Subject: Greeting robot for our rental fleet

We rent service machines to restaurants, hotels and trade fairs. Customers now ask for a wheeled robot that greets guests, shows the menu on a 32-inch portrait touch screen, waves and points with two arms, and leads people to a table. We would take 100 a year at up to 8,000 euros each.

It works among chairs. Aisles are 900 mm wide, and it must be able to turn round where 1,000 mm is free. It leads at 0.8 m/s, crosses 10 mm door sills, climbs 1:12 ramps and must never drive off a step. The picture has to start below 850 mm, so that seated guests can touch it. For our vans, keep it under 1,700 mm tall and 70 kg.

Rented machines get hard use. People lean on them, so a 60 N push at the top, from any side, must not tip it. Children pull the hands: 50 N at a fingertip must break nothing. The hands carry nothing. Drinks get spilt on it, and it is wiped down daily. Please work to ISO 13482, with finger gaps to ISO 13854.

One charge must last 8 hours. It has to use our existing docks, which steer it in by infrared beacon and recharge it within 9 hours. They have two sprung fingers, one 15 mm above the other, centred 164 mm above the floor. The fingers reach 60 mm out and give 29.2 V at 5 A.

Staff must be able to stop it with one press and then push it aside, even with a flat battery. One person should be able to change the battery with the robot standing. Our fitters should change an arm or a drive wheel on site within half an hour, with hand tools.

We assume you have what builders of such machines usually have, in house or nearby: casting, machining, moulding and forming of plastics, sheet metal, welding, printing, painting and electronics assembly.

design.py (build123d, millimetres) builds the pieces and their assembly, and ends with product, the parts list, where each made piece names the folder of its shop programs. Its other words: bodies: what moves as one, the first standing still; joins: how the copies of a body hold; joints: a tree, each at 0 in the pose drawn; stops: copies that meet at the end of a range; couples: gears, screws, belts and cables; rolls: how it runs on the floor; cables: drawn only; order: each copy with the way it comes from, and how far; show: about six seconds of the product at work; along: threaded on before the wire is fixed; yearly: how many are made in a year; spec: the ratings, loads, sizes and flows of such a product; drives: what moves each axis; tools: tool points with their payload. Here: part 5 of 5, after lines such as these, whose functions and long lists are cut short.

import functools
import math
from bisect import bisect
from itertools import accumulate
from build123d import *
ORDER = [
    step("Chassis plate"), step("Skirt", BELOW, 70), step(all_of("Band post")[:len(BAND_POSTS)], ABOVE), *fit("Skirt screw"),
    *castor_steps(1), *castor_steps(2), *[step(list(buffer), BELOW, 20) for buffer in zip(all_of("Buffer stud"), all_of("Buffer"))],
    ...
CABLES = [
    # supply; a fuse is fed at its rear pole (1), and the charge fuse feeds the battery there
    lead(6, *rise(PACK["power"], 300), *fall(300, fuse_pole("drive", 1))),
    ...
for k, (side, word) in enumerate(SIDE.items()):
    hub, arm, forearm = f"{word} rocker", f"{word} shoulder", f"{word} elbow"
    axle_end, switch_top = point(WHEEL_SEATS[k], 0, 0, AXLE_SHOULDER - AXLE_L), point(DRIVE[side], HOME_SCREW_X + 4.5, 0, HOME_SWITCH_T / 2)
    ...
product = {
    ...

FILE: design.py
    # Battery, 25.6 V, cut off by its protection board over 40 A: 4 mm2 from its plug, which is the isolator, to the drive fuse, and by a link on to the control fuse.
    # The fuse block's four ways are separate; its return bar joins all minus cores and the frame.
    # Drive rail, 24 V, fuse 25 A, through the contactor: wheel driver (2 x 12 A peak, 2.5 mm2) and, behind a fuse of 7.5 A, arm board (5.5 A peak, 1 mm2).
    # Control rail, 24 V, fuse 7.5 A, through the main switch: converter and base board (0.75 mm2).
    # Charge rail, 29.2 V, 5 A, fuse 10 A: from the dock contacts, through the charge socket's break contact, to the battery's charge port, whose diode keeps both dead.
    # The base board measures the control rail and the charge rail, and reads charge, current and temperature from the battery over RS-485.
    # 12 V, 10 A, from the converter: display (3.8 A) and computer (1.3 A), which feeds fan, speakers, camera, depth camera, microphones and the arm board's controller.
    # Touch: the film's flat tail to the panel's touch controller, and USB from there to the computer.
    # 5 V, 1 A, from the base board: scanner, five sonars, two range sensors, six drop sensors, two dock receivers and lamp, each on a socket of its own.
    # Only the flanks' drop sensors share a plug, each with the front one of its side, and have a signal pin of their own in it.
    # The two safety edges lie in series with an 8k2 end resistor, in one plug on the base board's bumper input.
    # Obstacles: the depth camera, 707 high, sees table tops and guests across the arms' width from 0.4 m on, and the floor and the robot's full height from 1.25 m.
    # Hub motors: phases, Hall sensors, encoder, brake and the lever's contact in one lead each to the wheel driver, which the base board commands over RS-485.
    # Shoulders: each stepper (1.7 A) on a driver of the arm board, each brake on a switch of it, each encoder and home switch on its inputs.
    # Elbows: each servo with its encoder on the arm board's 12 V, 5 A converter and bus; the rings' lamps on the same 12 V.
    # On each board, plugs of one series and pin count have one pin-out, and every RS-485 socket has a TVS array behind it.
    # Stop button: in series with the contactor's coil and the base board's output, which the safety edges and the front and rear drop sensors also open; those in the flanks only stop turns.
    # It cuts the drive rail, so that the springs apply all four brakes; computer, controllers and encoders stay on.
    # Release button: while it is held, it feeds both wheel brakes (0.8 A) from the control fuse, ahead of main switch and contactor, so that a stopped robot can be pushed.
    # With a dead battery the lever on each hub frees its brake; its contact keeps the wheel driver off until it is set back.
    "cables": CABLES,
    "order": ORDER,
    "show": [
        {"move": {"roll": 500}, "seconds": 1.5},
        {"light": True, "seconds": 0.3},
        {"move": {"right shoulder": 90, "right elbow": 45, "left shoulder": -15}, "seconds": 2.4},
        {"move": {"right elbow": 0}, "seconds": 1},
        {"move": {"right shoulder": 20, "right elbow": 20, "left shoulder": 60, "left elbow": -35}, "seconds": 2},
        {"move": {"roll": 900, "right shoulder": 0, "right elbow": 0, "left shoulder": 0, "left elbow": 0}, "seconds": 1.6},
    ],
    "spec": {
        "size": [None, None, 1500],
        "grams": 64000,
        "volts": 25.6,
        "watts": 90,
        "run_hours": 8,
    },
}
